Hand-over after my visit to the online toy brand.

They want a children's drawing robot: a table-top figure with cat's ears that draws a simple picture stroke by stroke with a felt marker, while a child copies it. It must work without a phone. They expect 100,000 a year, sold only through their web shop at 59 euros, which leaves us about 17 euros ex works, packed.

**Drawing.** At least 70 x 55 mm, with the sheet in the child's view. Lines at about 30 mm/s; closed shapes must meet within 2 mm. Between strokes the pen clears the paper by 3 mm everywhere. It must not creep across the table.

**What it must take.** Their marker: 90 mm long, 10 mm barrel, 6.7 mm nose up to 19 mm from the nib, then an 8.6 mm neck up to a shoulder at 38.4 mm, 8 g at most. The child changes it. Pictures are chosen with their cards, 41 mm wide and 1 mm thick, at least 200 different ones. The robot talks the child through the steps.

**Power.** Rechargeable from any USB-C charger. 1.3 hours at full load, 5 W at most, in rooms up to 30 °C.

**Size.** No taller than 145 mm and no heavier than 500 g. Each one travels alone in a parcel, so with everything off that comes off by hand it should be no more than 170 mm across.

**Returns.** Their last drawing toy came back snapped, from the post and from small hands. Whatever holds the pen must take a 10 N push. What breaks out there must be replaceable at home without tools, from a padded envelope. EN 71 and EN 62115 apply; the battery stays behind screws.

We build it in our own toy works: toolroom, plastics moulding, printing, sewing and assembly lines. Our regular suppliers do electronics, motors, batteries, turned parts, zinc castings, pressings, springs, rubber, foam and packaging.

**Design reasoning**

**Reaching the paper without hiding it**

The pen has to cover 70 x 55 mm in front of a body about 105 mm across, and the child must see the line appear. A gantry is simple to control, but its frame has to surround the whole field plus its own carriages, so it covers the sheet. A two-joint arm leaves the sheet open, but it carries its second motor at the elbow. A 30 g motor 81 mm from the shoulder hangs 24 N mm on the arm (0.03 x 9.81 x 81), and its leads flex at every stroke exactly where children grab.

I choose a five-bar linkage. Two motors stay in the body, their shafts 56 mm apart. Each swings an upper arm of 81 mm from shoulder to elbow, and two 100 mm forearms meet at the pen. No cable leaves the body. With shoulders that swing from -30 to +50 degrees about the middle pose, a 70 x 55 field fits between 75 and 130 mm ahead of the body's axis. Its far corners ask -29 degrees, so that limit sets the field.

At 30 mm/s the fastest shoulder turns at 30 / (81 x 0.85) = 0.44 rad/s, or 25 degrees a second. Torque is worst near the middle of the near edge, where one shoulder moves the pen 99 mm per radian. I take 0.15 N of nib drag, which gives 15 mN m, and about 7 more for friction in the elbows: 22 mN m.

A small geared stepper of the 24 mm class gives 30 mN m at drawing speed and runs at 80 degrees a second with the pen up. Its half step is 5.625 / 64 = 0.088 degrees, or 0.15 mm at the pen. Servos with their own feedback would do as well, but three of them don't suit 17 euros. I use the same stepper three times and put a magnet in each drive shaft, read by a Hall sensor above it. The robot then knows where its arms are after a child has pushed them.

**Lifting the pen**

A lifter at the pen would bring back the cable and the weight. So I raise the whole linkage: both shoulder motors hang under a carriage that rises 7 mm on two 4 mm steel rods. Motors, mouldings, board and arms come to about 150 g, or 1.5 N. The third stepper drives a rack through an 18-tooth pinion of module 0.6, with a pitch radius of 5.4 mm: 30 / 5.4 = 5.6 N, and 7.5 mm/s, so a lift takes just under a second.

The rack pulls about 18.9 mm beside the rod that guides the carriage. The guiding lands are 33.3 mm apart over their ends, so the guide locks only above a friction of about 33.3 / (2 x 18.9) = 0.9. Greased ABS on steel is far below that, so the lands can stay as moulded. The right-hand lands are round and the left-hand ones slotted by 0.6 mm, which takes up the scatter in rod spacing.

The rack is acetal and the pinion nylon. The rack is pushed home against an edge of the deck, which sets the mesh without adjustment. The lift motor sits on a stamped 1.5 mm steel bracket located by two pegs.

**Arms that come off**

The upper arm is split just outside the body. A snap joint is cheapest, but 0.1 mm of play over a plug 5.5 mm long becomes 0.9 mm at an elbow 51 mm away, nearly half the closing error allowed. Instead the curved link ends in a wedge with four flats at 8 degrees, and a collar draws it into a socket in the stub until nothing moves. One corner of the wedge is cut off, mirrored left and right, so each link fits only its own stub, one way up. A ring cemented on the link keeps the collar from getting lost. Unscrewed, the collar pushes the wedge out again. The parent undoes two collars and the whole linkage comes away, for the parcel or for a spare.

The collar's thread is round and coarse, 14 x 2 mm, with a groove only 0.35 mm deep. The acetal collar strips straight off its core, which avoids unscrewing moulds. The pen cap uses the same thread in polypropylene.

Only what lies beyond the collars can be replaced without opening the body, so a link has to break before a stub. The stubs are solid ABS, 9.4 x 6.4 mm. Their section modulus is 9.4 x 6.4² / 6 = 64 mm³; at 40 MPa and 59 mm from the elbow that is 43 N. The bend in the link adds twist on an arm of 47 mm, so I reckon on about 31 N. The link's tongue measures 6.4 x 5.6 mm where it enters the stub. Each newton on the elbow gives it 20 / 33 = 0.6 MPa of bending and 47 / 43 = 1.1 MPa of shear, which together count as 2.0, so it yields near 20 N. A stub bar of 4.4 mm would yield near 15 N, before the link. The stub's hub is 14.4 mm across, which leaves 2.9 mm of wall round the drive shaft where it is thinnest. Links and forearms are 8.4 x 5.5 mm bars, hollowed from below and braced with zigzag ribs against twisting.

Each elbow turns on a 7 mm acetal pin. A wave washer presses the upper hub against the pin's head with 3 N, so the forearm doesn't rock: 3 x 5.5 = 16.5 N mm holds it, and I estimate that the arms ask 9.

**The marker and its height**

The pen tube is cemented into the upper forearm's ring, and the lower ring turns on its greased journal. A 1.5 N spring lifts the marker against a screw cap, so the cap sets the nib: 2 mm a turn, from 1 mm lower to 3 mm higher. A child changes the marker by unscrewing the cap.

**Shells, cell and wiring**

At this volume every plastic piece is injection moulded, mostly in ABS. The seam lies 52 mm above the table, across the side slots for the arms. Each shell's core therefore forms its half of the slots, and the head can close over stubs already in place. Four screws from below hold the head. A die-cut rubber pad of 62 mm is there to keep the robot from creeping.

A pouch cell of 3.7 V and 1,800 mAh holds 6.7 Wh, which is 1.3 hours at 5 W. It lies on foam in a walled pocket under its own screwed cover. The coils are off at rest, because the gear trains hold the arms; I expect about 2 W in the mean. Air inlets lie under the shoulder motors, and a thermistor on the cell lets the controller rest the motors above 50 °C.

Cards are read by eight reflective sensors, which distinguish 255 codes and the empty slot. A camera would read more, but the price doesn't allow it. The driver board rides on the carriage, so the shoulder leads never flex. Only the supply, the lift motor's lead and one 140 mm loop to the head take up the 7 mm stroke. That loop also lets the head lie beside the base while the plugs go in.

**Building and opening it**

Rods, cell, power board and lift drive go into the base. The carriage with its motors is lowered onto the rods, then come rack, drive shafts, stubs, cover and driver board. The head is fitted out separately, plugged in, with the cell's plug last, and screwed down. The arms follow from outside. For service, the same four screws open the body.

**What holds and what doesn't**

- Field 70 x 55 mm: met. The swing allows about 80 x 64, less a sliver where the pen would touch the body. Only the forearms and the pen pass over it, so the child sees the sheet.
- Line speed: met, 25 of 80 degrees a second. Torque, 22 of 30 mN m, rests on my friction figures.
- Shapes closing within 2 mm: to be tested. Play in the bought gear trains is the main unknown; a degree of it moves the pen 1.7 mm, which the controller must take up by the magnets.
- Pen clearance 3 mm: to be tested. I expect the nib to hang 3 mm low at the far edge, which leaves 4 of the 7.
- No creeping: to be tested on smooth tables.
- Marker and its change: met, the tube is 0.2 mm wider than nose, neck and barrel. Cards: met, 255 codes against 200, in a 42 mm slot for 41, and no phone is needed. Speech: a 28 mm speaker is there; how clear it sounds is to be tested.
- 1.3 hours and 5 W: met on paper with a new cell, 6.7 / 5 = 1.33 hours. That leaves nothing in hand for ageing at full load, so the cell must grow unless the load measures well under 5 W. The lift doesn't run while the shoulders draw; they and the electronics take 3.7 W, but up to 3.7 x (4.2 / 3.7)² = 4.8 W from a full cell. If it measures over 5 W, the controller must pulse the coils.
- USB-C: the 5 V inlet is there; that any charger feeds it is to be tested, and takes a 5.1 kΩ resistor from each CC pin to ground, which isn't in the model yet. The robot doesn't draw while it charges.
- 30 °C room: to be tested. I expect about 43 °C at the cell and 66 °C at the motor cans.
- Height: met, 128 of 145 mm. Width with the arms off: met, 148 of 170 mm over the stubs. Mass: about 420 of 500 g, to be weighed.
- 10 N push: to be tested; I expect a link to yield near 20 N on its elbow, or earlier where its bar is hollow. A push on the pen twists stubs and links harder, so that comes first in the test. In the middle pose 10 N there, shared evenly, give each tongue 5 x 128 / 43 = 15 MPa of shear, which counts as 26 of its 40. The hollow bar and an uneven share must be worked out before release, and the bar filled in if it falls short. A child who leans on the arms can still break them, and the broken ends must be safe under EN 71.
- Replacement without tools: met for the linkage beyond the collars, sent as a whole, about 46 mm thick with the pen cap off; missed for a stub, which means opening the body. With its 6.4 mm bar the stub should stand about 31 N against the link's 20, so that the link breaks first; break tests on both have to confirm that, and show that the drive shaft outlasts the link too. If the stub or the shaft goes first, it must be made stronger.
- Battery behind screws: met, two on its cover and four on the shells. EN 71, EN 62115 and the parcel drop: to be tested.
- 17 euros: not costed; it has to be priced, packing included. One motor type, stripped threads, lands used as moulded and the simple card reader serve it.
- The rack's mesh is shallow, with a contact ratio of about 1.4. Another 0.2 mm of scatter brings it to about 1.1, so that deck edge needs watching in production.

design.py (build123d, millimetres) builds the pieces and their assembly, and ends with product, the parts list, where each made piece names the folder of its shop programs. Its other words: bodies: what moves as one, the first standing still; joins: how the copies of a body hold; joints: a tree, each at 0 in the pose drawn; after: joints that move first; holds_by: the pair that keeps a setting, or hand, or load; stops: copies that meet at the end of a range; loops: pins that close a linkage; couples: gears, screws, belts and cables; followers: pushed along until they touch; springs: their two ends; cables: drawn only; order: each copy with the way it comes from, and how far; show: about six seconds of the product at work; comes_out: pulls right out; yearly: how many are made in a year; spec: the ratings, loads, sizes and flows of such a product; lead: screwed in along its way; drives: what moves each axis; tools: tool points with their payload. Part 1 of 3:

FILE: design.py
"""Children's drawing robot: a five-bar pen linkage on a lifting carriage, inside a cat-eared shell."""
import functools
import math

from build123d import *


# Shells. Outlines are (radius, height).
BODY_R, SEAM_Z, WALL = 52.3, 52, 2
PAD_D, PAD_T = 62, 1
FLOOR_Z = PAD_T + WALL
HEAD = [(BODY_R, SEAM_Z), (52, 68), (51.3, 80), (49.9, 91), (47.7, 99.5), (44.2, 106.7), (38.5, 113), (31, 118.2), (22, 121.8), (11, 123.8), (0, 124.3)]
BELLY = [(BODY_R, SEAM_Z), (52, 36), (51.4, 24), (50.1, 16), (47.4, 10.2), (43, 6), (36.5, 2.4), (27, -1)]
EAR = [(24, -46), (21.9, -36.5), (19.8, -27), (17.6, -19), (15.3, -12.5), (12.9, -7.3), (10.2, -3.7), (6, -1.1), (1, 0)]
EAR_TIP, EAR_LEAN, EAR_SLIM, EAR_BLEND = (33, -1.5, 127.4), 8, 0.82, 4
EAR_HOLLOW = (-10.5, 5.5, 1.9)  # in the front of each ear: height, spread, depth
FOOT = [(15.2, 24), (14.8, 13), (13.8, 6.5), (11.5, 2.7), (8, 0.9), (4, 0)]
FOOT_AT, FOOT_TURN, FOOT_LONG, FOOT_BLEND = (32.3, -12), -21, 1.7, 2
LIP_T, LIP_H = 1, 2  # locating lip at the seam
SILL_Z, LINTEL_Z, SLOT_FRONT, SLOT_BACK, SLOT_R, SLOT_BLEND = 43.4, 60.4, -24.4, 31.5, 2, 0.5
POSTS = [(31.5, -20), (-31.5, -20), (21, 39), (-21, 39)]  # screw wells
POST_TOPS, POST_ROOTS = [88, 88, 80, 80], [110.5, 110.5, 101.5, 101.5]  # where a well meets its boss in the head, and where that boss meets the dome
POST_D, WELL_D = 8.2, 5.5
VENT_SIZE, VENT_R, VENT_TURNS = (9.5, 1.7), 38, (27, 33, 39, 45)  # air inlets in the underside, below each shoulder motor
STOP_R, STOP_TURN = 43, -42  # two ribs in the head end the carriage's rise
DRAFT = 0.6
PLAY = 0.1  # a side, between moulded pieces that slip together

# Face and buttons
FACE_D, FACE_T, FACE_Y, FACE_Z, FACE_TILT = 55.8, 1.5, -44.5, 83.4, 4.5
BROW_BLEND, BROW_RIM_R = 4, 0.3
FACE_PLANE = Plane(Location((0, FACE_Y, FACE_Z), (90 - FACE_TILT, 0, 0)))
FACE_PEGS, FACE_PEG_D = [(-20, 0), (20, 0)], 1.5
MIDDLE_BUTTON, MIDDLE_BUTTON_Y = (13.5, 11.5, 4), -23.5  # width, depth, corner radius
SIDE_BUTTON, SIDE_BUTTON_R, SIDE_BUTTON_TURN = (9.8, 8.8, 4.3), 31, 33
MIDDLE_CROWN, SIDE_CROWN = (123.4, 17), (119.6, 27)  # height and slope of a button's top
BUTTON_FLANGE_Z, BUTTON_GAP, BUTTON_FLOAT = 111, 0.2, 0.5  # a button rests on its switch and is free to rise
BUTTON_PLACES = [Pos(0, MIDDLE_BUTTON_Y), *(Rot(0, 0, s * SIDE_BUTTON_TURN) * Pos(0, -SIDE_BUTTON_R) for s in (1, -1))]

# Linkage. An upper arm is drawn along +x from its shoulder, about the height of the coupling's axis.
SHOULDER_X, SHOULDER_Y, ARM_Z, STUB_TURN = 28, 14.2, 46.8, -16
STUB_W, STUB_T, STUB_BOTTOM, STUB_HUB_D, STUB_HUB_TOP = 9.4, 6.4, -2.2, 14.4, 52  # thick enough for the link to break first
STUB_RECESS, STUB_RECESS_AT, STUB_LUG_X, STUB_LUG_L = (4, 2.4, 0.4), (13, -1.8), 9, 3
BAR_W, BAR_T, BAR_WALL, BRACE_PITCH = 8.4, 5.5, 2.5, 6
BAR_TOP, BAR_BOTTOM = 2.2, 2.2 - BAR_T  # from the parting line
BEND_START, BEND_R, BEND, LINK_RUN = 52, 17, 96, 28.2
FOREARM = 100
HUB_D, HUB_T, HUB_GAP = 14.5, 4.7, 0.2
RIGHT_FOREARM_Z, LEFT_FOREARM_Z = ARM_Z - HUB_T - HUB_GAP, ARM_Z + HUB_T + HUB_GAP
BEND_END = Vector(BEND_START, -BEND_R) + Vector(0, BEND_R).rotate(Axis.Z, -BEND)
LINK_END = BEND_END + Vector(LINK_RUN, 0).rotate(Axis.Z, -BEND)  # 81 from the shoulder
ELBOW = Vector(SHOULDER_X, SHOULDER_Y) + LINK_END.rotate(Axis.Z, STUB_TURN)
FOREARM_TURN = math.degrees(math.acos(ELBOW.X / FOREARM))
PEN_Y = ELBOW.Y - FOREARM * math.sin(math.radians(FOREARM_TURN))
SHOULDER_RANGE, LIFT_RANGE = (-30, 50), (-0.8, 7)  # the pen covers 80 x 64 of paper
PIN_HEAD_D, PIN_HEAD_T, PIN_D, PIN_KEY_D, PIN_KEY_L = 12, 1.3, 7, 5.4, 1.7
PIN_GATE_FLAT = 0.5  # on the rim of the head: it keeps the gate's stub clear of the hub that turns round it
ELBOW_SCREW_Z = 2.2  # over the lower hub's underside
# A greased wave washer holds each upper hub against its pin's head: 3 N resist 17 N mm of tilt, and the arms ask 9
WASHER_D, WASHER_BORE, WASHER_T, WASHER_H, WASHER_FREE = 11, 7.4, 0.08, 0.6, 1

# Coupling: a union nut pulls on a ring on the link, and so draws the link's wedge tight into the stub
COLLAR_END, COLLAR_L, COLLAR_D, COLLAR_NECK_D, COLLAR_NECK_L = 51.3, 12.5, 17.6, 15, 5
COLLAR_FLANGE_T, LINK_NECK_D, COLLAR_RING_T = 1.3, 9.4, 2.5
RING_GATE_FLAT = 0.5  # on the rim of the ring: it keeps the gate's stub clear of the collar that turns round it
# Collars and pen cap have a coarse, round thread like a bottle cap's: split moulds form it on stubs and tube, and the nuts strip off their cores
THREAD_D, THREAD_PITCH, THREAD_ROOT_D, THREAD_R = 14, 2, 13.2, 0.8
NUT_D, NUT_DEPTH, NUT_R, NUT_SHIFT = THREAD_D + 0.14, 0.35, THREAD_R + 0.25, 0.15  # the groove; the load shifts it along the axis onto one flank
NUT_BORE = NUT_D - 2 * NUT_DEPTH
STUB_THREAD_END, STUB_TURNS, COLLAR_THREAD_END = 5.2, 2, 5.9  # from the collar's mouth
DISC_D, DISC_T, DISC_BLEND, DISC_NICK = 12.4, 1, 0.8, (3.9, 4.9)  # the disc closes the collar's mouth; the nick's place across and up
COLLAR_START, LINK_SHOULDER = COLLAR_END - COLLAR_L, COLLAR_END - DISC_T - 0.4 - COLLAR_FLANGE_T
TONGUE_W, TONGUE_H, WEDGE_L, WEDGE_SLOPE = 6.4, 5.6, 5.5, 8
WEDGE_CORNER, WEDGE_KEY, WEDGE_DRAW = 0.6, 2.1, 0.6  # plain corners, the keyed one, and the room left to draw it tight
WEDGE_ROOT = LINK_SHOULDER - COLLAR_RING_T
SOCKET_END = WEDGE_ROOT - WEDGE_DRAW

# Pen holder, in heights over the paper. A spring lifts the marker against the cap, so that turning the cap sets the nib on the paper.
RING_D, RING_Z, RING_TOP = 19, 36.9, LEFT_FOREARM_Z + BAR_TOP
LOWER_RING_H = LEFT_FOREARM_Z + BAR_BOTTOM - PLAY - RIGHT_FOREARM_Z  # over the right forearm's parting line
TUBE_Z, TUBE_TIP_D, TUBE_D = 15.2, 11.5, 12.3
TUBE_FLANGE_T = 1.5
TUBE_JOURNAL_D, TUBE_SEAT_D, TUBE_BORE, TUBE_TOP, GLUE_TRAP = 15.8, 14.2, 10.1, 61, (0.4, 1)  # the journal is greased
CAP_D, CAP_TOP_D, CAP_Z, CAP_TOP = 16.8, 13.1, RING_TOP - 0.3, 92.4
CAP_DOWN, TUBE_THREAD_END, TUBE_TURNS, CAP_THREAD_END = 1, 60, 3, 61.5  # the cap sets the nib from 1 lower, at its stop, to 3 higher
CAP_STOP_Z = CAP_Z - CAP_DOWN
MARKER_D, MARKER_L, MARKER_NOSE_D, MARKER_NECK_D, MARKER_SHOULDER, MARKER_BEVEL = 10, 90, 6.7, 8.6, 38.4, 0.6
SPRING_D, SPRING_WIRE, SPRING_COILS, SPRING_FREE, SPRING_Z = 9.8, 0.5, 4, 17, 30  # 1.5 N as drawn
SPRING_L = MARKER_SHOULDER - SPRING_Z

# Geared stepper 24BYJ48
CAN_D, CAN_H, CAN_OFFSET, LUG_PITCH, LUG_W, LUG_T = 24, 19, 7, 31, 7, 0.8
MOTOR_BOSS_D, MOTOR_BOSS_H, MOTOR_SHAFT_D, MOTOR_SHAFT_L, MOTOR_FLATS, MOTOR_FLATS_L = 9, 1.5, 5, 10, 3, 6
WIRE_COVER_W, WIRE_COVER_OUT = 13, 15.5

# Carriage and lift
DECK_R, DECK_T, DECK_BACK = 49.5, 2, 33.5  # behind the deck a finger reaches the plugs of the power board
DECK_Z = SILL_Z - DECK_T
SKIRT_R, WINDOW_TOP, WINDOW_FRONT, WINDOW_BACK = 46, 55.3, -21, 28
COVER_TOP, COVER_T, COVER_FRONT, COVER_BACK = 61.5, 1.8, -32.5, 33
COVER_SCREWS = [(0, -27), (11, 29), (-11, 29)]
LUG_SCREWS = [(s * (SHOULDER_X - CAN_OFFSET), SHOULDER_Y + t * LUG_PITCH / 2) for s in (1, -1) for t in (1, -1)]
# Each of two greased rods runs in a land at the foot of a sleeve and in one under the cover. The right lands are round, the left ones slotted.
RODS, ROD_D, ROD_L, ROD_Z = [(24, -8.5), (-24, -8.5)], 4, 55, 5
SLEEVE_D, SLEEVE_Z, BUSH_Z, LAND_L, LAND_SLOTS = 7.2, 19, 49.7, 3, (0, 0.6)
SLEEVE_BORE, ROD_SEAT_D, ROD_GRIP, ROD_BOSS_TOP = ROD_D + 0.15, ROD_D - 0.08, 5, SLEEVE_Z + LIFT_RANGE[0]
SHAFT_D, SHAFT_KEY_D, SHAFT_FLATS, SHAFT_FLANGE_D, SHAFT_Z, SHAFT_TOP = 7, 8.6, 7.2, 10.4, SILL_Z + 0.3, 62
CRUSH_RIB_D, CRUSH = 0.6, 0.07  # ribs on the flats of a tight seat, and how far they stand out
MAGNET_D, MAGNET_T = 5, 2
MODULE, PINION_TEETH, GEAR_W, BACKLASH = 0.6, 18, 6, 0.08
PINION_FLANGE_D, PINION_FLANGE_T, PINION_START = 13.2, 1.5, MOTOR_BOSS_H + 0.5
PITCH_R = MODULE * PINION_TEETH / 2
LIFT_Y, LIFT_Z = -20, 31  # the lift motor's face and shaft
GEAR_Y = LIFT_Y + MOTOR_SHAFT_L - GEAR_W / 2
RACK_END, RACK_BACK, RACK_FLANGE_T, RACK_SCREWS = 20, 8.8, 2, [(-7, GEAR_Y), (14, GEAR_Y)]
MESH_ROOM = 0.2  # the rack stands this far out, for the mouldings' scatter; the carriage's weight takes up the backlash
RACK_TIP = PITCH_R + MESH_ROOM - MODULE
BRACKET_W, BRACKET_T, BRACKET_Z, BRACKET_TOP, BRACKET_TAB_W, BRACKET_TAB_L = 44, 1.5, 10, 38.5, 11, 17
BRACKET_HOLE, BRACKET_RELIEF, BRACKET_COLLAR_H = 2.9, 2.5, 1.3
BRACKET_LUGS = [(s * LUG_PITCH / 2, LIFT_Z - CAN_OFFSET - BRACKET_Z) for s in (1, -1)]
BRACKET_SCREWS = [(s * (BRACKET_W - BRACKET_TAB_W) / 2, LIFT_Y - 7.5) for s in (1, -1)]
BRACKET_PEGS, BRACKET_PEG_D, BRACKET_PEG_SLOTS = [(x, y - 6) for x, y in BRACKET_SCREWS], 2, (0, 0.8)  # they locate the lift drive
BRACKET_PILOT = MOTOR_BOSS_D + PLAY

# Electrics
BOARD_T, BOARD_HOLE, BOARD_CORNER = 1.6, 2.4, 1
CELL_L, CELL_W, CELL_T, CELL_TAB, CELL_Y = 51.5, 34, 10, 4.5, 9.8
FOAM_SIZE, FOAM_CORNER, FOAM_T, FOAM_Y = (26, 36), 3, 2, 6
POCKET_X, POCKET_FRONT, POCKET_BACK = CELL_W / 2 + 0.5, CELL_Y - CELL_L / 2 - 0.5, CELL_Y + CELL_L / 2 + 2  # inside the walls round the cell
POCKET_WALL, POCKET_TOP = 1.1, FLOOR_Z + FOAM_T + CELL_T + 1  # the pouch has 1 mm to swell
CELL_COVER_T, CELL_COVER_SCREWS = 2, [(20.2, 10), (-20.2, 10)]
POWER_Z, POWER_BACK, POWER_SCREWS = 22, 48.8, [(22.5, 30.4), (-22.5, 30.4)]
POWER_OUTLINE = [(-26, 26.8), (26, 26.8), (26, 33.8), (15.6, 33.8), (15.6, 46.2), (5.2, POWER_BACK), (-5.2, POWER_BACK), (-15.6, 46.2), (-15.6, 33.8), (-26, 33.8)]
USB_Y, USB_W, USB_H, USB_L = 50, 8.94, 3.2, 6.8  # USB Type-C receptacle: its mouth and its shell
USB_LEGS = [(s * 4.32, USB_Y - back) for s in (1, -1) for back in (2.6, 6.4)]
POWER_SWITCH_AT, LAMP_X = (-10.2, 44), 9
SLIDE_SWITCH_PINS = [(-4.1, 1.1), (-2, 0.9), (0, 0.9), (2, 0.9), (4.1, 1.1)]  # place and hole
DRIVER_Z, DRIVER_SCREWS = 65, [(19, 21), (-19, 21), (0, -2)]
DRIVER_OUTLINE = [(-34, -14.5), (34, -14.5), (34, 24.5), (4.5, 24.5), (4.5, 7), (-4.5, 7), (-4.5, 24.5), (-34, 24.5)]
LEAD_HOLE = (9, 14)  # passes a motor's plug
MAIN_TOP, MAIN_SCREWS, MAIN_BOSS_ROOTS = 104, [(11.5, -14), (-11.5, -14), (0, 0)], [120.4, 120.4, 122]
MAIN_OUTLINE = [(-22.5, -32), (22.5, -32), (26, -27), (26, 4), (-26, 4), (-26, -27)]
SWITCH_H, SWITCH_TRAVEL = 5, 0.25
LIMIT_H, LIMIT_TRAVEL, LIMIT_PRESSED = 3.4, 2.5, 1.2  # the pen-down switch trips after 0.5; it is pressed 1.2 at drawing height and 2 at the stop
CARD_Y, CARD_W, CARD_GAP, GUIDE_TOP, GUIDE_DEPTH, GUIDE_WALL = 20.5, 42, 2.2, 108.5, 14, 1.5
CARD_T, CARD_RIBS, CARD_FLARE, CARD_FLARE_Z = 1, (-14, 0, 14), 2.2, 115  # cards of 1 mm board; ribs hold them 1 mm from the sensors
GUIDE_SCREWS, GUIDE_EAR_T = [(26, CARD_Y), (-26, CARD_Y)], 2
READER_Y, READER_Z, READER_SCREWS = 17, 96.5, [(-17, -5.5), (17, -5.5)]
READER_OUTLINE = [(-22, -9.5), (22, -9.5), (22, 9.5), (-22, 9.5)]
BITS, BIT_PITCH, BIT_Z, BIT_WINDOW = 8, 4.8, 101, (3.7, 4)
SPEAKER_D, SPEAKER_H, SPEAKER_RIM, SPEAKER_RIM_T, SPEAKER_Y, SPEAKER_Z = 28, 5, 2, 1.1, 44, 82
PLUG_PITCH, PLUG_H = 2, 8  # JST PH
WAYS = {2: "Two", 3: "Three", 5: "Five", 6: "Six"}
# socket: ways, x, y, turn, and whether it hangs under the board
POWER_SOCKETS = {"cell": (3, -7, 37.5, 0, False), "supply": (3, 7, 37.5, 0, False)}
DRIVER_SOCKETS = {"right": (5, 11, SHOULDER_Y, 90, False), "left": (5, -11, SHOULDER_Y, 90, False), "lift": (5, 0, -10.5, 0, False),
                  "link": (5, -29, -3, 90, False), "supply": (3, 30, -1, 90, False)}
MAIN_SOCKETS = {"link": (5, 21.5, -13, 90, True), "reader": (6, 0, -7, 0, True), "speaker": (2, 21.5, -1.5, 90, True)}
READER_SOCKETS = {"link": (6, 0, -5.5, 0, False)}

# Screws: diameter, length, head diameter, head height; pilot holes and bosses
SMALL_SCREW, LARGE_SCREW, MACHINE_SCREW = (2.2, 6.5, 4.2, 1.8), (2.6, 8, 4.9, 2.1), (3, 4, 5.6, 2.4)
SMALL_PILOT, SMALL_BOSS, LARGE_PILOT, LARGE_BOSS = 1.75, 4.6, 2.05, 5.2

UP = (Align.CENTER, Align.CENTER, Align.MIN)
DOWN = (Align.CENTER, Align.CENTER, Align.MAX)


def turned(points):
    """A solid of revolution about z from (radius, height) corners."""
    with BuildPart() as solid:
        with BuildSketch(Plane.XZ):
            with BuildLine():
                Polyline(*points, close=True)
            make_face()
        revolve(axis=Axis.Z)
    return solid.part


def rounded(points, ends, inset=0):
    """A solid of revolution about z under a smooth outline, or the room that lies inset from it."""
    curve = Edge.make_spline([Vector(p) for p in points], [Vector(e) for e in ends])
    if inset:
        inward = 90 if points[-1][1] > points[0][1] else -90
        curve = Edge.make_spline([curve @ (k / 16) + (curve % (k / 16)).rotate(Axis.Z, inward) * inset for k in range(17)], [curve % 0, curve % 1])
    start, end = curve @ 0, curve @ 1
    with BuildPart() as solid:
        with BuildSketch(Plane.XZ):
            with BuildLine():
                add(curve)
                Polyline(start, (0, start.Y), (0, end.Y), *([end] if end.X > 0.01 else []))
            make_face()
        revolve(axis=Axis.Z)
    return solid.part


def oval(points, depth, inset=0, hollow=(0, 1, 0), count=14):
    """A loft through oval sections under a smooth outline; each is depth times as long in y as in x, and may be hollow in front."""
    curve = Edge.make_spline([Vector(p) for p in points])
    inward = 90 if points[-1][1] > points[0][1] else -90
    sections = []
    for k in range(count + 1):
        along = 1 - (1 - k / count) ** 1.3
        edge, step = curve @ along, (curve % along).rotate(Axis.Z, inward) * inset
        ring = [Vector(-(edge.X + step.X) * math.cos(n * math.pi / 6), (edge.X * depth + step.X) * math.sin(n * math.pi / 6), edge.Y + step.Y) for n in range(12)]
        ring[9] += Vector(0, hollow[2] * math.exp(-((edge.Y - hollow[0]) / hollow[1]) ** 2))
        sections.append(Wire([Edge.make_spline(ring, periodic=True, parameters=list(range(13)))]))
    return Solid.make_loft(sections)


def pegs(places, d, start, end, draft=DRAFT):
    """Round bosses or holes along z: d across at start, and wider by the draft toward end."""
    far = d / 2 + abs(end - start) * math.tan(math.radians(draft))
    peg = turned([(0, start), (d / 2, start), (far, end), (0, end)])
    return [Pos(place) * peg for place in places]


def pilots(places, d, mouth, end, grip=None):
    """Pilot holes with a lead-in, for thread-forming screws or pins; beyond the depth grip they are drafted."""
    way, depth = math.copysign(1, end - mouth), abs(end - mouth)
    core = [(d / 2, mouth + way * grip), (d / 2 - (depth - grip) * math.tan(math.radians(DRAFT)), end)] if grip else [(d / 2, end)]
    hole = turned([(0, mouth), (d / 2 + 0.3, mouth), (d / 2, mouth + way * 0.3), *core, (0, end)])
    return [Pos(place) * hole for place in places]


def drafted(outline, start, end, draft=DRAFT, plane=Plane.XY):
    """A rib, pocket or pad from an outline at start, narrower by the draft toward end."""
    with BuildPart() as solid:
        extrude(plane.offset(start) * outline, amount=end - start, taper=draft)
    return solid.part


def pad(width, depth, radius, start, end, draft=DRAFT):
    """A rounded rectangle at start, wider by the draft toward end."""
    grow = abs(end - start) * math.tan(math.radians(draft))
    with BuildPart() as solid:
        for z, more in ((start, 0), (end, grow)):
            with BuildSketch(Plane.XY.offset(z)):
                RectangleRounded(width + 2 * more, depth + 2 * more, radius + more)
        loft(ruled=True)
    return solid.part


def rib(a, b, thickness, start, end):
    """A straight rib from a to b in plan, thickness wide at its free edge (start) and drafted toward end."""
    run, grow = Vector(b) - Vector(a), 2 * abs(end - start) * math.tan(math.radians(DRAFT))
    with BuildPart() as solid:
        for z, more in ((start, 0), (end, grow)):
            with BuildSketch(Plane.XY.offset(z)):
                with Locations((Vector(a) + Vector(b)) / 2):
                    Rectangle(run.length + more, thickness + more, rotation=math.degrees(math.atan2(run.Y, run.X)))
        loft(ruled=True)
    return solid.part


def flatted(d, flats):
    """A circle with two flats, which lie along x."""
    with BuildSketch() as section:
        Circle(d / 2)
        Rectangle(2 * d, flats, mode=Mode.INTERSECT)
    return section.sketch


def crush_ribs(y, pitch, start, end):
    """Four ribs along z, about the lines at plus and minus y."""
    return pegs([(s * pitch / 2, t * y) for s in (1, -1) for t in (1, -1)], CRUSH_RIB_D, start, end, 0)


def thread(end, turns, nut=False):
    """The right-handed ridge of a bolt about z, or the groove of its nut, turn by turn down from the height end."""
    crest, radius, shift = (NUT_D / 2, NUT_R, NUT_SHIFT) if nut else (THREAD_D / 2, THREAD_R, 0)
    with BuildSketch(Plane.XZ) as section:
        with Locations((crest - radius, 0)):
            Circle(radius)
        with Locations((THREAD_ROOT_D / 2 - 0.1, 0)):
            Rectangle(1, THREAD_PITCH, align=(Align.MIN, Align.CENTER), mode=Mode.INTERSECT)
    turn = Solid.sweep(section.sketch.face(), Wire([Edge.make_helix(THREAD_PITCH, THREAD_PITCH, crest)]), is_frenet=True)
    return [Pos(0, 0, end + shift - (k + 1) * THREAD_PITCH) * Rot(0, 0, 360 * end / THREAD_PITCH) * turn for k in range(turns)]


def both(shape):
    return [shape, shape.mirror(Plane.YZ)]


# ---------------------------------------------------------------- shells

@functools.cache
def dome(inset=0):
    return rounded(HEAD, [(-0.016, 1), (-1, 0)], inset).rotate(Axis.Z, 90)


@functools.cache
def bowl(inset=0):
    return rounded(BELLY, [(-0.016, -1), (-1, -0.28)], inset).rotate(Axis.Z, 90)


@functools.cache
def ears(inset=0):
    return both(Location(EAR_TIP, (0, EAR_LEAN, 0)) * oval(EAR, EAR_SLIM, inset, EAR_HOLLOW))


@functools.cache
def feet(inset=0):
    return both(Location(FOOT_AT, FOOT_TURN) * oval(FOOT, FOOT_LONG, inset))


def arm_slots(more=0, reach=60):
    """The two side slots, widest at the seam."""
    lean, front, back, sill, lintel = 0.2, SLOT_FRONT - more, SLOT_BACK + more, SILL_Z - more, LINTEL_Z + more
    with BuildPart() as slots:
        with BuildSketch(Plane.YZ) as outline:
            Polygon((front + lean, sill), (back - lean, sill), (back, SEAM_Z), (back - lean, lintel), (front + lean, lintel), (front, SEAM_Z), align=None)
            fillet([v for v in outline.vertices() if abs(v.Y - SEAM_Z) > 1], SLOT_R + more)
        extrude(amount=reach, both=True)
        Cylinder(SKIRT_R, 2 * lintel, mode=Mode.SUBTRACT)
    return slots.part


def slot_rims(shell):
    """The edges in which the side slots meet the outside of a shell."""
    on_rim = lambda p: math.hypot(p.X, p.Y) > BODY_R - 0.3 and SLOT_FRONT - 0.01 < p.Y < SLOT_BACK + 0.01 and SILL_Z - 0.01 < p.Z < LINTEL_Z + 0.01
    return [e for e in shell.edges() if all(on_rim(e @ t) for t in (0, 0.5, 1))]


def face_backing(wall):
    """The face's seat and the dish round it, seen from inside."""
    r = FACE_D / 2 - 0.1 + wall
    return FACE_PLANE * turned([(0, -FACE_T - wall), (r, -FACE_T - wall), (r + 1.7, 12), (0, 12)])


def face_pegs(more=0):
    """Two pegs along y behind the face."""
    return [Pos(0, FACE_Y + FACE_T / 2, FACE_Z) * Rot(-90, 0, 0) * peg for peg in pegs(FACE_PEGS, FACE_PEG_D + 2 * more, 0, 2.8 + 20 * more, 0)]


def button_holes(start=BUTTON_FLANGE_Z, more=BUTTON_GAP):
    sizes = (MIDDLE_BUTTON, SIDE_BUTTON, SIDE_BUTTON)
    return [place * pad(w + 2 * more, d + 2 * more, r + more, 126, start) for place, (w, d, r) in zip(BUTTON_PLACES, sizes)]


def card_slot(more=0):
    """The way for the card, with a funnel at its mouth."""
    with BuildPart() as slot:
        for z, flare in ((GUIDE_TOP + 0.2, 0), (CARD_FLARE_Z, 0.07), (126, CARD_FLARE)):
            with BuildSketch(Plane.XY.offset(z)):
                with Locations((0, CARD_Y)):
                    RectangleRounded(CARD_W + 2 * (more + flare), CARD_GAP + 2 * (more + flare), 0.6 + more + flare)
        loft(ruled=True)
    return slot.part


def grille():
    """Sound slots at the back."""
    rows = [(SPEAKER_Z + 3.4 * k, length) for k, length in zip(range(-2, 3), (14, 19, 21, 19, 14))]
    return [Pos(0, 0, z) * Rot(-90, 0, 0) * pad(length, 1.7, 0.8, 47, 56, 1) for z, length in rows]


def ports():
    """Openings at the back for the USB-C plug, the power switch and the charging lamps."""
    top = POWER_Z + BOARD_T
    along_y = Rot(-90, 0, 0)
    return [Pos(0, 0, top + USB_H / 2) * along_y * (pad(9.2, 3.5, 1.4, 48.6, 50.4, 1) + pad(12.6, 6.8, 2.5, 50.4, 56, 1)),
            Pos(POWER_SWITCH_AT[0], 0, top + 2.2) * along_y * pad(5, 2.5, 0.6, 47, 56, 1),
            Pos(LAMP_X, 0, top + 1.2) * along_y * pegs([(0, 0)], 2, 47.6, 56, 1)[0]]


def wells():
    return [hole for post, top in zip(POSTS, POST_TOPS) for hole in pegs([post], WELL_D, top - WALL, 0) + pegs([post], LARGE_SCREW[0] + 0.3, top - WALL, top, 0)]


def posts():
    return [pegs([post], POST_D, top, 0)[0] for post, top in zip(POSTS, POST_TOPS)]


def vents():
    length, width = VENT_SIZE
    return [slot for turn in VENT_TURNS for slot in both(Rot(0, 0, turn) * Pos(VENT_R, 0) * pad(length, width, width / 2 - 0.05, 9.5, 0, 1))]


def rod_seats():
    """Each grips the end of its rod all round; above that it is drafted, and three ribs hold the rod upright."""
    r, grip_top = ROD_SEAT_D / 2, ROD_Z + ROD_GRIP
    with BuildPart() as seat:
        add(turned([(0, ROD_Z), (r, ROD_Z), (r, grip_top), (r + 0.15, grip_top + 0.5), (r + 0.25, ROD_BOSS_TOP - 0.3), (r + 0.55, ROD_BOSS_TOP), (0, ROD_BOSS_TOP)]))
        with PolarLocations(r + 0.5, 3):
            add(turned([(0, grip_top), (0.5, grip_top), (0.5, ROD_BOSS_TOP - 1.3), (0.2, ROD_BOSS_TOP - 0.5), (0, ROD_BOSS_TOP - 0.5)]), mode=Mode.SUBTRACT)
        add(pegs([(0, 0)], ROD_D - 1.4, FLOOR_Z, ROD_Z))
    return [Pos(rod) * seat.part for rod in RODS]


def make_upper_shell():
    face_r, stop_z = FACE_D / 2 + PLAY, COVER_TOP + LIFT_RANGE[1]
    with BuildPart() as channel:  # the speaker's rim slides up a groove in each of two ribs
        edge = SPEAKER_D / 2
        add(Pos(edge - 0.2, SPEAKER_Y - 0.55) * pad(3.4, 3.7, 0.3, SPEAKER_Z - 6, 110))
        add(rib((edge + 0.8, SPEAKER_Y), (edge + 0.8, BODY_R), 1.2, SPEAKER_Z - 6, 110))
        add(Pos(edge - 2, SPEAKER_Y - SPEAKER_RIM_T / 2) * pad(4.2, SPEAKER_RIM_T, 0.1, SPEAKER_Z + 7.5, SPEAKER_Z - 7, 0.5), mode=Mode.SUBTRACT)
    with BuildPart() as fittings:
        for post, top in zip(POSTS, POST_TOPS):
            add(pegs([post], LARGE_BOSS, top, 126, 0.5))
            add(rib(post, Vector(post).normalized() * BODY_R, 0.9, top + 2, 118))
        add(both(rib(Vector(STOP_R, 0).rotate(Axis.Z, STOP_TURN), Vector(BODY_R, 0).rotate(Axis.Z, STOP_TURN), 0.9, stop_z, 118)))
        add(pegs(MAIN_SCREWS, SMALL_BOSS, MAIN_TOP, 126) + pegs(GUIDE_SCREWS, SMALL_BOSS, GUIDE_TOP, 126))
        for place, (w, d, r) in zip(BUTTON_PLACES, (MIDDLE_BUTTON, SIDE_BUTTON, SIDE_BUTTON)):
            add(place * pad(w + 3, d + 3, r + 1.5, BUTTON_FLANGE_Z + BUTTON_FLOAT, 126))
        add(card_slot(more=1.1))
        add(both(channel.part))
        add(face_backing(WALL))
    with BuildPart() as room:
        add(dome(WALL))
        add(ears(WALL))
        add(fittings.part, mode=Mode.SUBTRACT)
        add(turned([(0, SEAM_Z - 2), (BODY_R - LIP_T + 0.07, SEAM_Z - 2), (BODY_R - LIP_T, SEAM_Z + LIP_H + 0.2), (0, SEAM_Z + LIP_H + 0.2)]))
    with BuildPart() as shell:
        add(dome())
        add(ears())
        fillet([e for e in shell.edges() if e.is_closed and e.length > 60 and e.center().Z > SEAM_Z + 1], EAR_BLEND)
        add(FACE_PLANE * turned([(0, 9), (face_r - 4, 9), (face_r + 4.2, -7), (0, -7)]).rotate(Axis.Z, 90))  # the brow round the face
        fillet([e for e in shell.edges(Select.NEW) if e.geom_type == GeomType.BSPLINE], BROW_BLEND)
        add(FACE_PLANE * turned([(0, -FACE_T), (face_r - 0.08, -FACE_T), (face_r + 0.07, 0), (face_r + 1.27, 12), (0, 12)]), mode=Mode.SUBTRACT)
        fillet(shell.edges(Select.NEW), BROW_RIM_R)
        add(room.part, mode=Mode.SUBTRACT)
        add([arm_slots(), card_slot(), *button_holes(), *grille(), *face_pegs(PLAY)], mode=Mode.SUBTRACT)
        fillet(slot_rims(shell), SLOT_BLEND)
        holes = pilots(GUIDE_SCREWS, SMALL_PILOT, GUIDE_TOP, GUIDE_TOP + 6)  # every boss is cored down to the dome
        holes += [pilots([post], LARGE_PILOT, top, root, 7)[0] for post, top, root in zip(POSTS, POST_TOPS, POST_ROOTS)]
        holes += [pilots([boss], SMALL_PILOT, MAIN_TOP, root, 6)[0] for boss, root in zip(MAIN_SCREWS, MAIN_BOSS_ROOTS)]
        add(holes, mode=Mode.SUBTRACT)
    return shell.part


def make_lower_shell():
    side, back = POCKET_X + POCKET_WALL / 2, POCKET_BACK + POCKET_WALL / 2
    (rod_x, rod_y), peg_r = RODS[0], BRACKET_PEG_D / 2
    with BuildPart() as fittings:
        middle, length = (POCKET_FRONT + POCKET_BACK) / 2, POCKET_BACK - POCKET_FRONT
        add(Pos(0, middle) * pad(2 * (POCKET_X + POCKET_WALL), length + 2 * POCKET_WALL, 0.5 + POCKET_WALL, POCKET_TOP, 0))  # the cell's pocket
        add(Pos(0, middle) * pad(2 * POCKET_X - 0.3, length - 0.3, 0.4, 0, POCKET_TOP), mode=Mode.SUBTRACT)
        add(Pos(0, back) * pad(8, 4, 0.5, FLOOR_Z + FOAM_T + 2, POCKET_TOP), mode=Mode.SUBTRACT)  # way for its lead
        add(pegs(CELL_COVER_SCREWS, SMALL_BOSS, POCKET_TOP, 0))
        add(pegs(RODS, ROD_D + 3.4, ROD_BOSS_TOP, 0))
        add(both(rib((rod_x, rod_y - 8), (rod_x, rod_y + 8), 1.1, 13, 0)) + both(rib((side, rod_y), RODS[0], 1.1, 14, 0)))
        add(pegs(BRACKET_SCREWS, LARGE_BOSS, BRACKET_Z, 0) + pegs(POWER_SCREWS, SMALL_BOSS, POWER_Z, 0))
        add(both(rib((side, POWER_SCREWS[0][1]), POWER_SCREWS[0], 1.1, 14, 0)))
        add(pegs(BRACKET_PEGS, BRACKET_PEG_D + 1, BRACKET_Z, 0))
        add([Pos(peg) * turned([(0, BRACKET_Z), (peg_r, BRACKET_Z), (peg_r, BRACKET_Z + 2), (peg_r - 0.4, BRACKET_Z + 2.6), (0, BRACKET_Z + 2.6)]) for peg in BRACKET_PEGS])
        add([rib(post, Vector(post).normalized() * BODY_R, 0.9, SEAM_Z - 7, 0) for post in POSTS[2:]])
        add(both(rib((2.5, POWER_BACK - 7), (2.5, BODY_R), 1.1, POWER_Z, 0)))  # carry the power board under its socket
        Box(2 * BODY_R, 2 * BODY_R, 2 * FLOOR_Z)
    with BuildPart() as room:
        add(bowl(WALL))
        add(feet(WALL))
        add(turned([(0, SEAM_Z - 6), (BODY_R - WALL - 0.4, SEAM_Z - 6), (BODY_R - WALL + 0.09, SEAM_Z - 1), (BODY_R - WALL + 0.13, SEAM_Z + LIP_H + 1), (0, SEAM_Z + LIP_H + 1)]))
        add(fittings.part, mode=Mode.SUBTRACT)
        add(posts(), mode=Mode.SUBTRACT)
    with BuildPart() as shell:
        add(bowl())
        add(feet())
        fillet([e for e in shell.edges() if e.is_closed and e.length > 60 and e.center().Z < SEAM_Z - 1], FOOT_BLEND)
        with Locations((0, 0, PAD_T)):
            Box(2 * BODY_R, 2 * BODY_R, 10, align=DOWN, mode=Mode.SUBTRACT)
        lip_r = BODY_R - LIP_T - PLAY
        add(turned([(lip_r - 1.5, SEAM_Z), (lip_r + 0.05, SEAM_Z), (lip_r, SEAM_Z + LIP_H), (lip_r - 1.5, SEAM_Z + LIP_H)]))
        add(room.part, mode=Mode.SUBTRACT)
        add([pegs([post], POST_D, top, SEAM_Z)[0] for post, top in zip(POSTS, POST_TOPS)])
        add([arm_slots(), *ports(), *vents()], mode=Mode.SUBTRACT)
        fillet(slot_rims(shell), SLOT_BLEND)
        add(wells(), mode=Mode.SUBTRACT)
        add(rod_seats() + pilots(BRACKET_SCREWS, LARGE_PILOT, BRACKET_Z, FLOOR_Z)
            + pilots(POWER_SCREWS, SMALL_PILOT, POWER_Z, FLOOR_Z + 2.5, 6) + pilots(CELL_COVER_SCREWS, SMALL_PILOT, POCKET_TOP, FLOOR_Z, 6), mode=Mode.SUBTRACT)
    return shell.part


def make_cell_cover():
    """Shuts the cell's pocket against the motors, the rack and the power board's pins; drawn from its underside."""
    middle, length = (POCKET_FRONT + POCKET_BACK) / 2, POCKET_BACK - POCKET_FRONT + 2 * POCKET_WALL
    with BuildPart() as cover:
        with BuildSketch() as plate:
            with Locations((0, middle)):
                Rectangle(2 * (POCKET_X + POCKET_WALL), length)
            with Locations((0, CELL_COVER_SCREWS[0][1])):
                SlotCenterToCenter(2 * CELL_COVER_SCREWS[0][0], SMALL_BOSS + 3)
            with Locations(*POSTS[2:]):
                Circle(POST_D / 2 + 1.4, mode=Mode.SUBTRACT)
            fillet(plate.vertices().filter_by(lambda v: abs(v.X) < POCKET_X + POCKET_WALL + 0.1), 0.8)
            with Locations(*CELL_COVER_SCREWS):
                Circle(BOARD_HOLE / 2, mode=Mode.SUBTRACT)
        extrude(amount=CELL_COVER_T)
        add(both(rib((POCKET_X - 0.75, POCKET_FRONT + 0.4), (POCKET_X - 0.75, CELL_Y + 20), 1.2, -1.2, 0)))  # locate it between the walls
    return cover.part


def make_face_disc():
    with BuildPart() as disc:
        add(FACE_PLANE * turned([(0, 0), (FACE_D / 2 - 0.2, 0), (FACE_D / 2, -0.2), (FACE_D / 2 - 0.06, -FACE_T), (0, -FACE_T)]))
        add(face_pegs())
        chamfer([e for f in disc.faces().filter_by(Axis.Y) for e in f.edges()], 0.3)
    return disc.part


def button(size, top, slope):
    """A hollow key: its top follows the dome, a flange keeps it in, and its stem stands on the switch."""
    (w, d, r), skin, flange, crown_r = size, 1.2, 1, 45
    crown = [Pos(0, 0, top) * Rot(slope, 0, 0) * Pos(0, 0, -crown_r) * Rot(0, 90, 0) * Solid.make_sphere(crown_r - inset) for inset in (0, skin / 2, skin)]
    with BuildPart() as key:
        add(pad(w, d, r, 126, BUTTON_FLANGE_Z))
        add(crown[0], mode=Mode.INTERSECT)
        fillet(key.faces().filter_by(GeomType.SPHERE).edges(), 0.6)
        add(pad(w + 2.2, d + 2.2, r + 1.1, BUTTON_FLANGE_Z, BUTTON_FLANGE_Z - flange))
        add(pad(w - 2 * skin, d - 2 * skin, r - skin, 126, BUTTON_FLANGE_Z - flange) & crown[2], mode=Mode.SUBTRACT)
        add(pegs([(0, 0)], 2.6, MAIN_TOP + SWITCH_H, 126)[0] & crown[1])
    return key.part


def make_middle_button():
    return button(MIDDLE_BUTTON, *MIDDLE_CROWN)


def make_side_button():
    return button(SIDE_BUTTON, *SIDE_CROWN)


def make_base_pad():
    with BuildPart() as base_pad:
        Cylinder(PAD_D / 2, PAD_T, align=UP)
    return base_pad.part


def make_cell_pad():
    with BuildPart() as foam:
        with BuildSketch():
            RectangleRounded(*FOAM_SIZE, FOAM_CORNER)
        extrude(amount=FOAM_T)
    return foam.part


def make_card_guide():
    """A pocket for the card, with a window for each bit of its code; drawn about the middle of its mouth."""
    w, t = CARD_W + 2 * GUIDE_WALL, CARD_GAP + 2 * GUIDE_WALL
    bosses = [(x, READER_Z + z - GUIDE_TOP) for x, z in READER_SCREWS]
    with BuildPart() as guide:
        Box(w, t, GUIDE_DEPTH + GUIDE_WALL, align=DOWN)
        Box(2 * GUIDE_SCREWS[0][0] + 6, t, GUIDE_EAR_T, align=DOWN)
        fillet(guide.edges().filter_by(Axis.Y), 0.7)
        with BuildSketch(Plane.XZ.offset(-t / 2)):
            with Locations(*[(x, z + 1) for x, z in bosses]):
                SlotOverall(SMALL_BOSS + 2.4, SMALL_BOSS + 0.4, rotation=90)
        extrude(amount=t)
        add([Rot(90, 0, 0) * boss for boss in pegs(bosses, SMALL_BOSS, CARD_Y - READER_Y, t / 2)])
        add([Rot(90, 0, 0) * hole for hole in pilots(bosses, SMALL_PILOT, CARD_Y - READER_Y, -t / 2)], mode=Mode.SUBTRACT)
        add(card_pocket(), mode=Mode.SUBTRACT)
        with BuildSketch(Plane.XZ):
            with Locations((0, BIT_Z - GUIDE_TOP)):
                with GridLocations(BIT_PITCH, 1, BITS, 1):
                    RectangleRounded(*BIT_WINDOW, 0.3)
        extrude(amount=t, mode=Mode.SUBTRACT)
    return guide.part


def card_pocket(top=0):
    """Ribs with a ramp, on the back wall, push the card up to the windows."""
    face, back = CARD_T + 0.15 - (CARD_GAP - 0.2) / 2, CARD_GAP
    with BuildPart() as pocket:
        add(pad(CARD_W, CARD_GAP - 0.2, 0.5, -GUIDE_DEPTH, top))
        for x in CARD_RIBS:
            with BuildSketch(Plane.YZ.offset(x)):
                Polygon((face, -GUIDE_DEPTH), (back, -GUIDE_DEPTH), (back, 0), (CARD_GAP / 2 + 0.2, 0), (face + 0.09, -4.5), align=None)
            extrude(amount=0.5, both=True, mode=Mode.SUBTRACT)
    return [pocket.part, *pegs([(x, 0) for x, _ in GUIDE_SCREWS], BOARD_HOLE, -GUIDE_EAR_T, top, 0)]


# ---------------------------------------------------------------- carriage and lift, in heights over the table

def skirt_window(reach=60):
    lean = 0.25
    with BuildPart() as window:
        with BuildSketch(Plane.YZ) as outline:
            Polygon((WINDOW_FRONT - lean, DECK_Z), (WINDOW_BACK + lean, DECK_Z), (WINDOW_BACK, WINDOW_TOP), (WINDOW_FRONT, WINDOW_TOP), align=None)
            fillet(outline.vertices().group_by(Axis.Y)[-1], SLOT_R)
        extrude(amount=reach, both=True)
    return window.part


def guide_bores(mouth, end):
    """For each rod: a lead-in at the height mouth, a short land, and a relief up to end."""
    r, bores = SLEEVE_BORE / 2, []
    wall = [(r + 0.4, mouth), (r, mouth + 0.4), (r, mouth + LAND_L), (r + 0.2, mouth + LAND_L + 0.4), (r + 0.2 + (end - mouth) * math.tan(math.radians(0.5)), end)]
    for rod, slot in zip(RODS, LAND_SLOTS):
        with BuildPart() as bore:
            add([Pos(x, 0) * turned([(0, mouth), *wall, (0, end)]) for x in {slot / 2, -slot / 2}])
            if slot:
                with BuildSketch(Plane.YZ):
                    Polygon(*wall, *[(-y, z) for y, z in wall[::-1]], align=None)
                extrude(amount=slot / 2, both=True)
        bores.append(Pos(rod) * bore.part)
    return bores


def make_carriage():
    shoulders = [(s * SHOULDER_X, SHOULDER_Y) for s in (1, -1)]
    lug_top, rack_boss, post_top = DECK_Z + LARGE_SCREW[1], SILL_Z - 5.2, COVER_TOP - COVER_T
    with BuildPart() as curb:  # the sill of each window
        add(turned([(SKIRT_R - 1.6, SILL_Z), (SKIRT_R - 0.2, SILL_Z), (SKIRT_R - 0.2, SILL_Z + 0.8), (SKIRT_R - 1.6, SILL_Z + 0.8)]))
        with Locations((0, (WINDOW_FRONT + WINDOW_BACK) / 2, SILL_Z)):
            Box(2 * SKIRT_R, WINDOW_BACK - WINDOW_FRONT, 2, mode=Mode.INTERSECT)
    with BuildPart() as apron:  # closes the gap between deck and sill when the carriage rises
        hem = SILL_Z - LIFT_RANGE[1] - DECK_T - 1
        add(turned([(DECK_R - 1.7, hem), (DECK_R - 0.4, hem), (DECK_R - 0.3, DECK_Z), (DECK_R - 1.8, DECK_Z)]))
        add(Pos(0, (SLOT_FRONT + SLOT_BACK) / 2) * pad(2 * BODY_R, SLOT_BACK - SLOT_FRONT, 1, hem, DECK_Z), mode=Mode.INTERSECT)
    keeper_y = LIFT_Y + MOTOR_SHAFT_L + 1.3
    with BuildPart() as carriage:
        with BuildSketch(Plane.XY.offset(DECK_Z)):
            Circle(DECK_R)
            with Locations((0, DECK_BACK)):
                Rectangle(2 * DECK_R, DECK_R, align=(Align.CENTER, Align.MIN), mode=Mode.SUBTRACT)
            with Locations(*POSTS[:2]):
                Circle(POST_D / 2 + 1.1, mode=Mode.SUBTRACT)
            with Locations(*shoulders):
                Circle(MOTOR_BOSS_D / 2 + PLAY, mode=Mode.SUBTRACT)
            with Locations((0, SHOULDER_Y)):
                RectangleRounded(*LEAD_HOLE, 2, mode=Mode.SUBTRACT)
            with Locations((RACK_TIP, GEAR_Y)):  # the rack drops through, and is pushed home against this edge, which sets its mesh
                Rectangle(RACK_BACK - RACK_TIP + 1.5, GEAR_W + 2 * PLAY, align=(Align.MIN, Align.CENTER), mode=Mode.SUBTRACT)
            with Locations((0, -DECK_R)):  # way for the lift motor's lead
                RectangleRounded(11, 29, 2, mode=Mode.SUBTRACT)
        extrude(amount=DECK_T)
        add([curb.part, apron.part])
        add(rib((-3, keeper_y), (3, keeper_y), 1.4, LIFT_Z - LIFT_RANGE[1] - 1, DECK_Z))  # keeps the pinion on its shaft
        add(pegs(RODS, SLEEVE_D, SLEEVE_Z, DECK_Z, 0.5))
        add(pegs(LUG_SCREWS, LARGE_BOSS, lug_top, SILL_Z) + pegs(RACK_SCREWS, SMALL_BOSS, rack_boss, DECK_Z) + pegs(COVER_SCREWS, SMALL_BOSS, post_top, SILL_Z))
        add(guide_bores(SLEEVE_Z, SILL_Z), mode=Mode.SUBTRACT)
        add(pilots(LUG_SCREWS, LARGE_PILOT, DECK_Z, lug_top, DECK_T) + pilots(RACK_SCREWS, SMALL_PILOT, SILL_Z, rack_boss)
            + pilots(COVER_SCREWS, SMALL_PILOT, post_top, SILL_Z, 6), mode=Mode.SUBTRACT)
    return carriage.part


def make_carriage_cover():
    """Carries the upper bearings of the drive shafts and guide rods, and the driver board; its skirts screen the side slots."""
    under, shoulders = COVER_TOP - COVER_T, [(s * SHOULDER_X, SHOULDER_Y) for s in (1, -1)]
    middle, depth, bearing_z = (COVER_FRONT + COVER_BACK) / 2, COVER_BACK - COVER_FRONT, STUB_HUB_TOP + 0.5
    with BuildPart() as cover:
        add(turned([(0, COVER_TOP), (SKIRT_R - 0.3, COVER_TOP), (SKIRT_R, COVER_TOP - 0.3), (SKIRT_R, under), (SKIRT_R - 0.2, SILL_Z),
                    (SKIRT_R - 1.6, SILL_Z), (SKIRT_R - 1.8, under), (0, under)]))
        add(Pos(0, middle) * (pad(100, depth - 0.4, 1, SILL_Z - 1, under) + pad(100, depth - 0.1, 1, COVER_TOP + 1, under)), mode=Mode.INTERSECT)
        add(skirt_window(), mode=Mode.SUBTRACT)
        add(pegs(shoulders, SHAFT_D + 4.6, bearing_z, under) + pegs(COVER_SCREWS, SMALL_BOSS + 2.4, under - 1.5, under))
        add(pegs(DRIVER_SCREWS, SMALL_BOSS, DRIVER_Z, COVER_TOP) + pegs(RODS, SLEEVE_D, BUSH_Z, under))
        add(guide_bores(BUSH_Z, COVER_TOP), mode=Mode.SUBTRACT)
        add(pegs(shoulders, SHAFT_D, COVER_TOP, bearing_z, 0.5), mode=Mode.SUBTRACT)
        add(pegs(COVER_SCREWS, SMALL_BOSS + 2 * PLAY, under, under - 1.5, 3) + pilots(DRIVER_SCREWS, SMALL_PILOT, DRIVER_Z, under), mode=Mode.SUBTRACT)
        with BuildSketch(Plane.XY.offset(under)):
            with Locations(*POSTS[:2]):
                Circle(POST_D / 2 + 0.9)
            with Locations(*COVER_SCREWS):
                Circle(BOARD_HOLE / 2)
            with Locations((0, SHOULDER_Y)):
                RectangleRounded(*LEAD_HOLE, 2)
        extrude(amount=COVER_T, mode=Mode.SUBTRACT)
    return cover.part


def shaft_seat(start, face, end):
    """The bore for a geared stepper's shaft, whose motor face lies at the height face: round, then tight on the flats."""
    shoulder = face + MOTOR_SHAFT_L - MOTOR_FLATS_L
    with BuildPart() as seat:
        add(pilots([(0, 0)], MOTOR_SHAFT_D + 0.04, start, shoulder))
        extrude(Plane.XY.offset(shoulder) * flatted(MOTOR_SHAFT_D + 0.04, MOTOR_FLATS - 0.06), amount=end - shoulder)
        add(crush_ribs((MOTOR_FLATS - 0.06 + CRUSH_RIB_D) / 2 - CRUSH, 2.4, shoulder, end), mode=Mode.SUBTRACT)
    return seat.part


def make_drive_shaft():
    stub_z, seat_top = ARM_Z + STUB_BOTTOM, DECK_Z + MOTOR_SHAFT_L + 0.4
    with BuildPart() as shaft:
        add(turned([(0, SHAFT_Z), (SHAFT_FLANGE_D / 2, SHAFT_Z), (SHAFT_FLANGE_D / 2, stub_z), (0, stub_z)]))
        add(drafted(flatted(SHAFT_KEY_D, SHAFT_FLATS), stub_z, STUB_HUB_TOP - 0.2, 0.5))
        add(crush_ribs((SHAFT_FLATS - CRUSH_RIB_D) / 2 + CRUSH, 3, stub_z, stub_z + 3))
        add(pegs([(0, 0)], SHAFT_D - 0.2, SHAFT_TOP, stub_z, 0.5))
        chamfer(shaft.edges().group_by(Axis.Z)[-1], 0.2)
        add(shaft_seat(SHAFT_Z, DECK_Z, seat_top), mode=Mode.SUBTRACT)
        add(pegs([(0, 0)], 2.6, SHAFT_TOP - MAGNET_T - 1.4, seat_top), mode=Mode.SUBTRACT)
        add(pegs([(0, 0)], MAGNET_D + 0.1, SHAFT_TOP - MAGNET_T, SHAFT_TOP, 0), mode=Mode.SUBTRACT)
    return shaft.part

def make_pinion():
    """Involute teeth of 20 degrees on a flange; drawn from the motor's face."""
    pressure, flange = math.radians(20), PINION_START + PINION_FLANGE_T
    base, root, tip = PITCH_R * math.cos(pressure), PITCH_R - 1.25 * MODULE, PITCH_R + MODULE
    involute = lambda r: math.tan(math.acos(base / r)) - math.acos(base / r)
    half = lambda r: math.degrees((math.pi * MODULE - BACKLASH) / (4 * PITCH_R) + involute(PITCH_R) - involute(max(r, base)))
    with BuildPart() as pinion:
        with BuildSketch(Plane.XY.offset(flange)):
            with BuildLine():
                for k in range(PINION_TEETH):
                    at = lambda r, side, tooth=k: Vector(r, 0).rotate(Axis.Z, 360 * tooth / PINION_TEETH + side * half(r))
                    for side in (-1, 1):
                        Line(at(root, side), at(base, side))
                        ThreePointArc(at(base, side), at(PITCH_R + 0.1, side), at(tip, side))
                    Line(at(tip, -1), at(tip, 1))
                    Line(at(root, 1), at(root, -1, k + 1))
            make_face()
        extrude(amount=MOTOR_SHAFT_L - flange)
        add(pegs([(0, 0)], PINION_FLANGE_D, PINION_START, flange, 0))
        add(shaft_seat(PINION_START, 0, MOTOR_SHAFT_L), mode=Mode.SUBTRACT)
    return pinion.part


def rack_holes(top=SILL_Z + RACK_FLANGE_T):
    return pegs([(x, 0) for x, _ in RACK_SCREWS], BOARD_HOLE, SILL_Z, top)


def make_rack():
    pitch, flank, top = math.pi * MODULE, math.tan(math.radians(20)), SILL_Z + RACK_FLANGE_T
    tip, root, gap = RACK_TIP, RACK_TIP + 2.25 * MODULE, (math.pi * MODULE + BACKLASH) / 4
    left, right = RACK_SCREWS[0][0] - 3.2, RACK_SCREWS[1][0] + 3.2
    with BuildPart() as rack:
        with BuildSketch(Plane.XZ) as outline:
            Polygon((tip, RACK_END), (RACK_BACK, RACK_END), (RACK_BACK, SILL_Z), (right, SILL_Z), (right, top), (left, top), (left, SILL_Z), (tip, SILL_Z), align=None)
            fillet([*outline.vertices().group_by(Axis.Y)[0], *outline.vertices().group_by(Axis.Y)[-1]], 0.5)
            with Locations(*[(0, LIFT_Z + k * pitch) for k in range(-5, 4)]):
                wide, narrow = gap + (MODULE + 0.1) * flank, gap - 1.25 * MODULE * flank
                Polygon((tip - 0.1, -wide), (root, -narrow), (root, narrow), (tip - 0.1, wide), align=None, mode=Mode.SUBTRACT)
        extrude(amount=GEAR_W / 2, both=True)
        add(rack_holes(), mode=Mode.SUBTRACT)
    return rack.part


def make_lift_bracket():
    """Drawn lying on its wall, with y up from the underside of its feet."""
    t, top, shaft_y = BRACKET_T, BRACKET_TOP - BRACKET_Z, LIFT_Z - BRACKET_Z
    with BuildPart() as bracket:
        with BuildSketch() as wall:
            with Locations((0, 2 * t)):
                Rectangle(BRACKET_W, top - 2 * t, align=(Align.CENTER, Align.MIN))
            fillet(wall.vertices().group_by(Axis.Y)[-1], 2)
            with Locations((0, 2 * t)):
                RectangleRounded(BRACKET_W - 2 * BRACKET_TAB_W, 2 * BRACKET_RELIEF, 1, mode=Mode.SUBTRACT)
            with Locations((0, shaft_y)):
                Circle(BRACKET_PILOT / 2, mode=Mode.SUBTRACT)
            with Locations(*BRACKET_LUGS):
                Circle(MACHINE_SCREW[0] / 2, mode=Mode.SUBTRACT)  # M3
        extrude(amount=t)
        with BuildSketch():  # drawn collars lengthen the threads
            with Locations(*BRACKET_LUGS):
                Circle((MACHINE_SCREW[0] + t) / 2)
                Circle(MACHINE_SCREW[0] / 2, mode=Mode.SUBTRACT)
        extrude(amount=-BRACKET_COLLAR_H)
        for x, y in BRACKET_SCREWS:
            with BuildSketch(Plane.YZ.offset(x)):
                with Locations((2 * t, 2 * t)):
                    Circle(2 * t)
                    Circle(t, mode=Mode.SUBTRACT)
                    Rectangle(2 * t, 2 * t, align=Align.MAX, mode=Mode.INTERSECT)
                with Locations((0, 2 * t)):
                    Rectangle(t, BRACKET_TAB_L - t, align=Align.MIN)
            extrude(amount=BRACKET_TAB_W / 2, both=True)
            with Locations(Location((x, 0, t + LIFT_Y - y), (90, 0, 0))):
                Cylinder(BRACKET_HOLE / 2, 4 * t, mode=Mode.SUBTRACT)
        with BuildSketch(Plane.XZ):
            for (x, y), slot in zip(BRACKET_PEGS, BRACKET_PEG_SLOTS):
                with Locations((x, t + LIFT_Y - y)):
                    SlotCenterToCenter(slot, BRACKET_PEG_D + PLAY) if slot else Circle((BRACKET_PEG_D + PLAY) / 2)
        extrude(amount=-t, mode=Mode.SUBTRACT)
        fillet(bracket.edges().filter_by(Axis.Y).group_by(Axis.Z)[-1], 1.5)
    return bracket.part


# ---------------------------------------------------------------- arms, drawn about their parting lines

def across(path, at):
    return Plane(path @ at, x_dir=Vector(0, 0, 1).cross(path % at), z_dir=path % at)


def bar(path, width=BAR_W, bottom=BAR_BOTTOM, top=BAR_TOP):
    """A solid bar along a path."""
    half, lean = width / 2, 0.06
    with BuildSketch() as outside:
        Polygon((half - lean, bottom), (half, 0), (half - lean, top), (lean - half, top), (-half, 0), (lean - half, bottom), align=None)
        fillet(outside.vertices().group_by(Axis.Y)[-1], 0.9)
        fillet(outside.vertices().group_by(Axis.Y)[0], 0.6)
    with BuildPart() as solid:
        sweep(across(path, 0) * outside.sketch, path)
    return solid.part


def braced_bar(path, start, end):
    """A bar that is hollowed from below between the shares start and end of its length; zigzag ribs brace it against twisting."""
    inner, lean, count = BAR_W / 2 - BAR_WALL, 0.06, round((end - start) * path.length / BRACE_PITCH)
    with BuildSketch() as inside:
        Polygon((inner + lean, BAR_BOTTOM - 1), (inner, 0), (-inner, 0), (-inner - lean, BAR_BOTTOM - 1), align=None)
    knees = [across(path, start + k * (end - start) / count).from_local_coords(((inner + 0.3) * (-1) ** k, 0)) for k in range(count + 1)]
    with BuildPart() as solid:
        add(bar(path))
        sweep(across(path, start) * inside.sketch, path.trim(start, end), mode=Mode.SUBTRACT)
        add([rib(a, b, 1, BAR_BOTTOM, 0.5) for a, b in zip(knees, knees[1:])])
        add([rib(*[across(path, at).from_local_coords((s * (inner + 1), 0)) for s in (1, -1)], 1, BAR_BOTTOM, 0.5) for at in (start, end)])
    return solid.part


def hub_body(bottom):
    r = HUB_D / 2
    return turned([(0, bottom), (r - 0.35, bottom), (r - 0.05, bottom + 0.3), (r, 0), (r - 0.04, BAR_TOP - 0.3), (r - 0.35, BAR_TOP), (0, BAR_TOP)])


def upper_hub_room():
    """The running bore and the recess for the elbow pin, and the relief that clears the lower hub."""
    under, ledge, bore = BAR_TOP - HUB_T, BAR_TOP - PIN_HEAD_T, PIN_D / 2 + PLAY
    return turned([(0, BAR_BOTTOM), (HUB_D / 2 + 0.3, BAR_BOTTOM), (HUB_D / 2 + 0.3, under), (bore, under), (bore, ledge - 0.3), (bore + 0.3, ledge),
                   (PIN_HEAD_D / 2 + 0.13, ledge), (PIN_HEAD_D / 2 + 0.15, BAR_TOP), (0, BAR_TOP)])


def lower_hub_room():
    """The keyed seat for the elbow pin, the recess for its screw, and the groove for the wave washer."""
    ledge, seat, groove = BAR_BOTTOM + ELBOW_SCREW_Z, BAR_TOP - PIN_KEY_L, BAR_TOP + HUB_GAP - WASHER_H
    with BuildPart() as room:
        add(turned([(0, BAR_BOTTOM), (4.6, BAR_BOTTOM), (4.5, ledge), (BOARD_HOLE / 2, ledge), (BOARD_HOLE / 2, seat), (0, seat)]))
        extrude(Plane.XY.offset(seat) * flatted(PIN_KEY_D + 2 * PLAY, PIN_KEY_D - 1 + 2 * PLAY), amount=PIN_KEY_L)
        add(turned([(WASHER_BORE / 2 - PLAY, groove), (WASHER_D / 2 + 0.2, groove), (WASHER_D / 2 + 0.3, BAR_TOP), (WASHER_BORE / 2 - 2 * PLAY, BAR_TOP)]))
    return room.part


def tongue(more=0):
    """The straight part of the link's tongue, or with play the room for it in the collar ring."""
    return Rot(0, 90, 0) * pad(TONGUE_H + 2 * more, TONGUE_W + 2 * more, 0.8 + more, WEDGE_ROOT, LINK_SHOULDER)
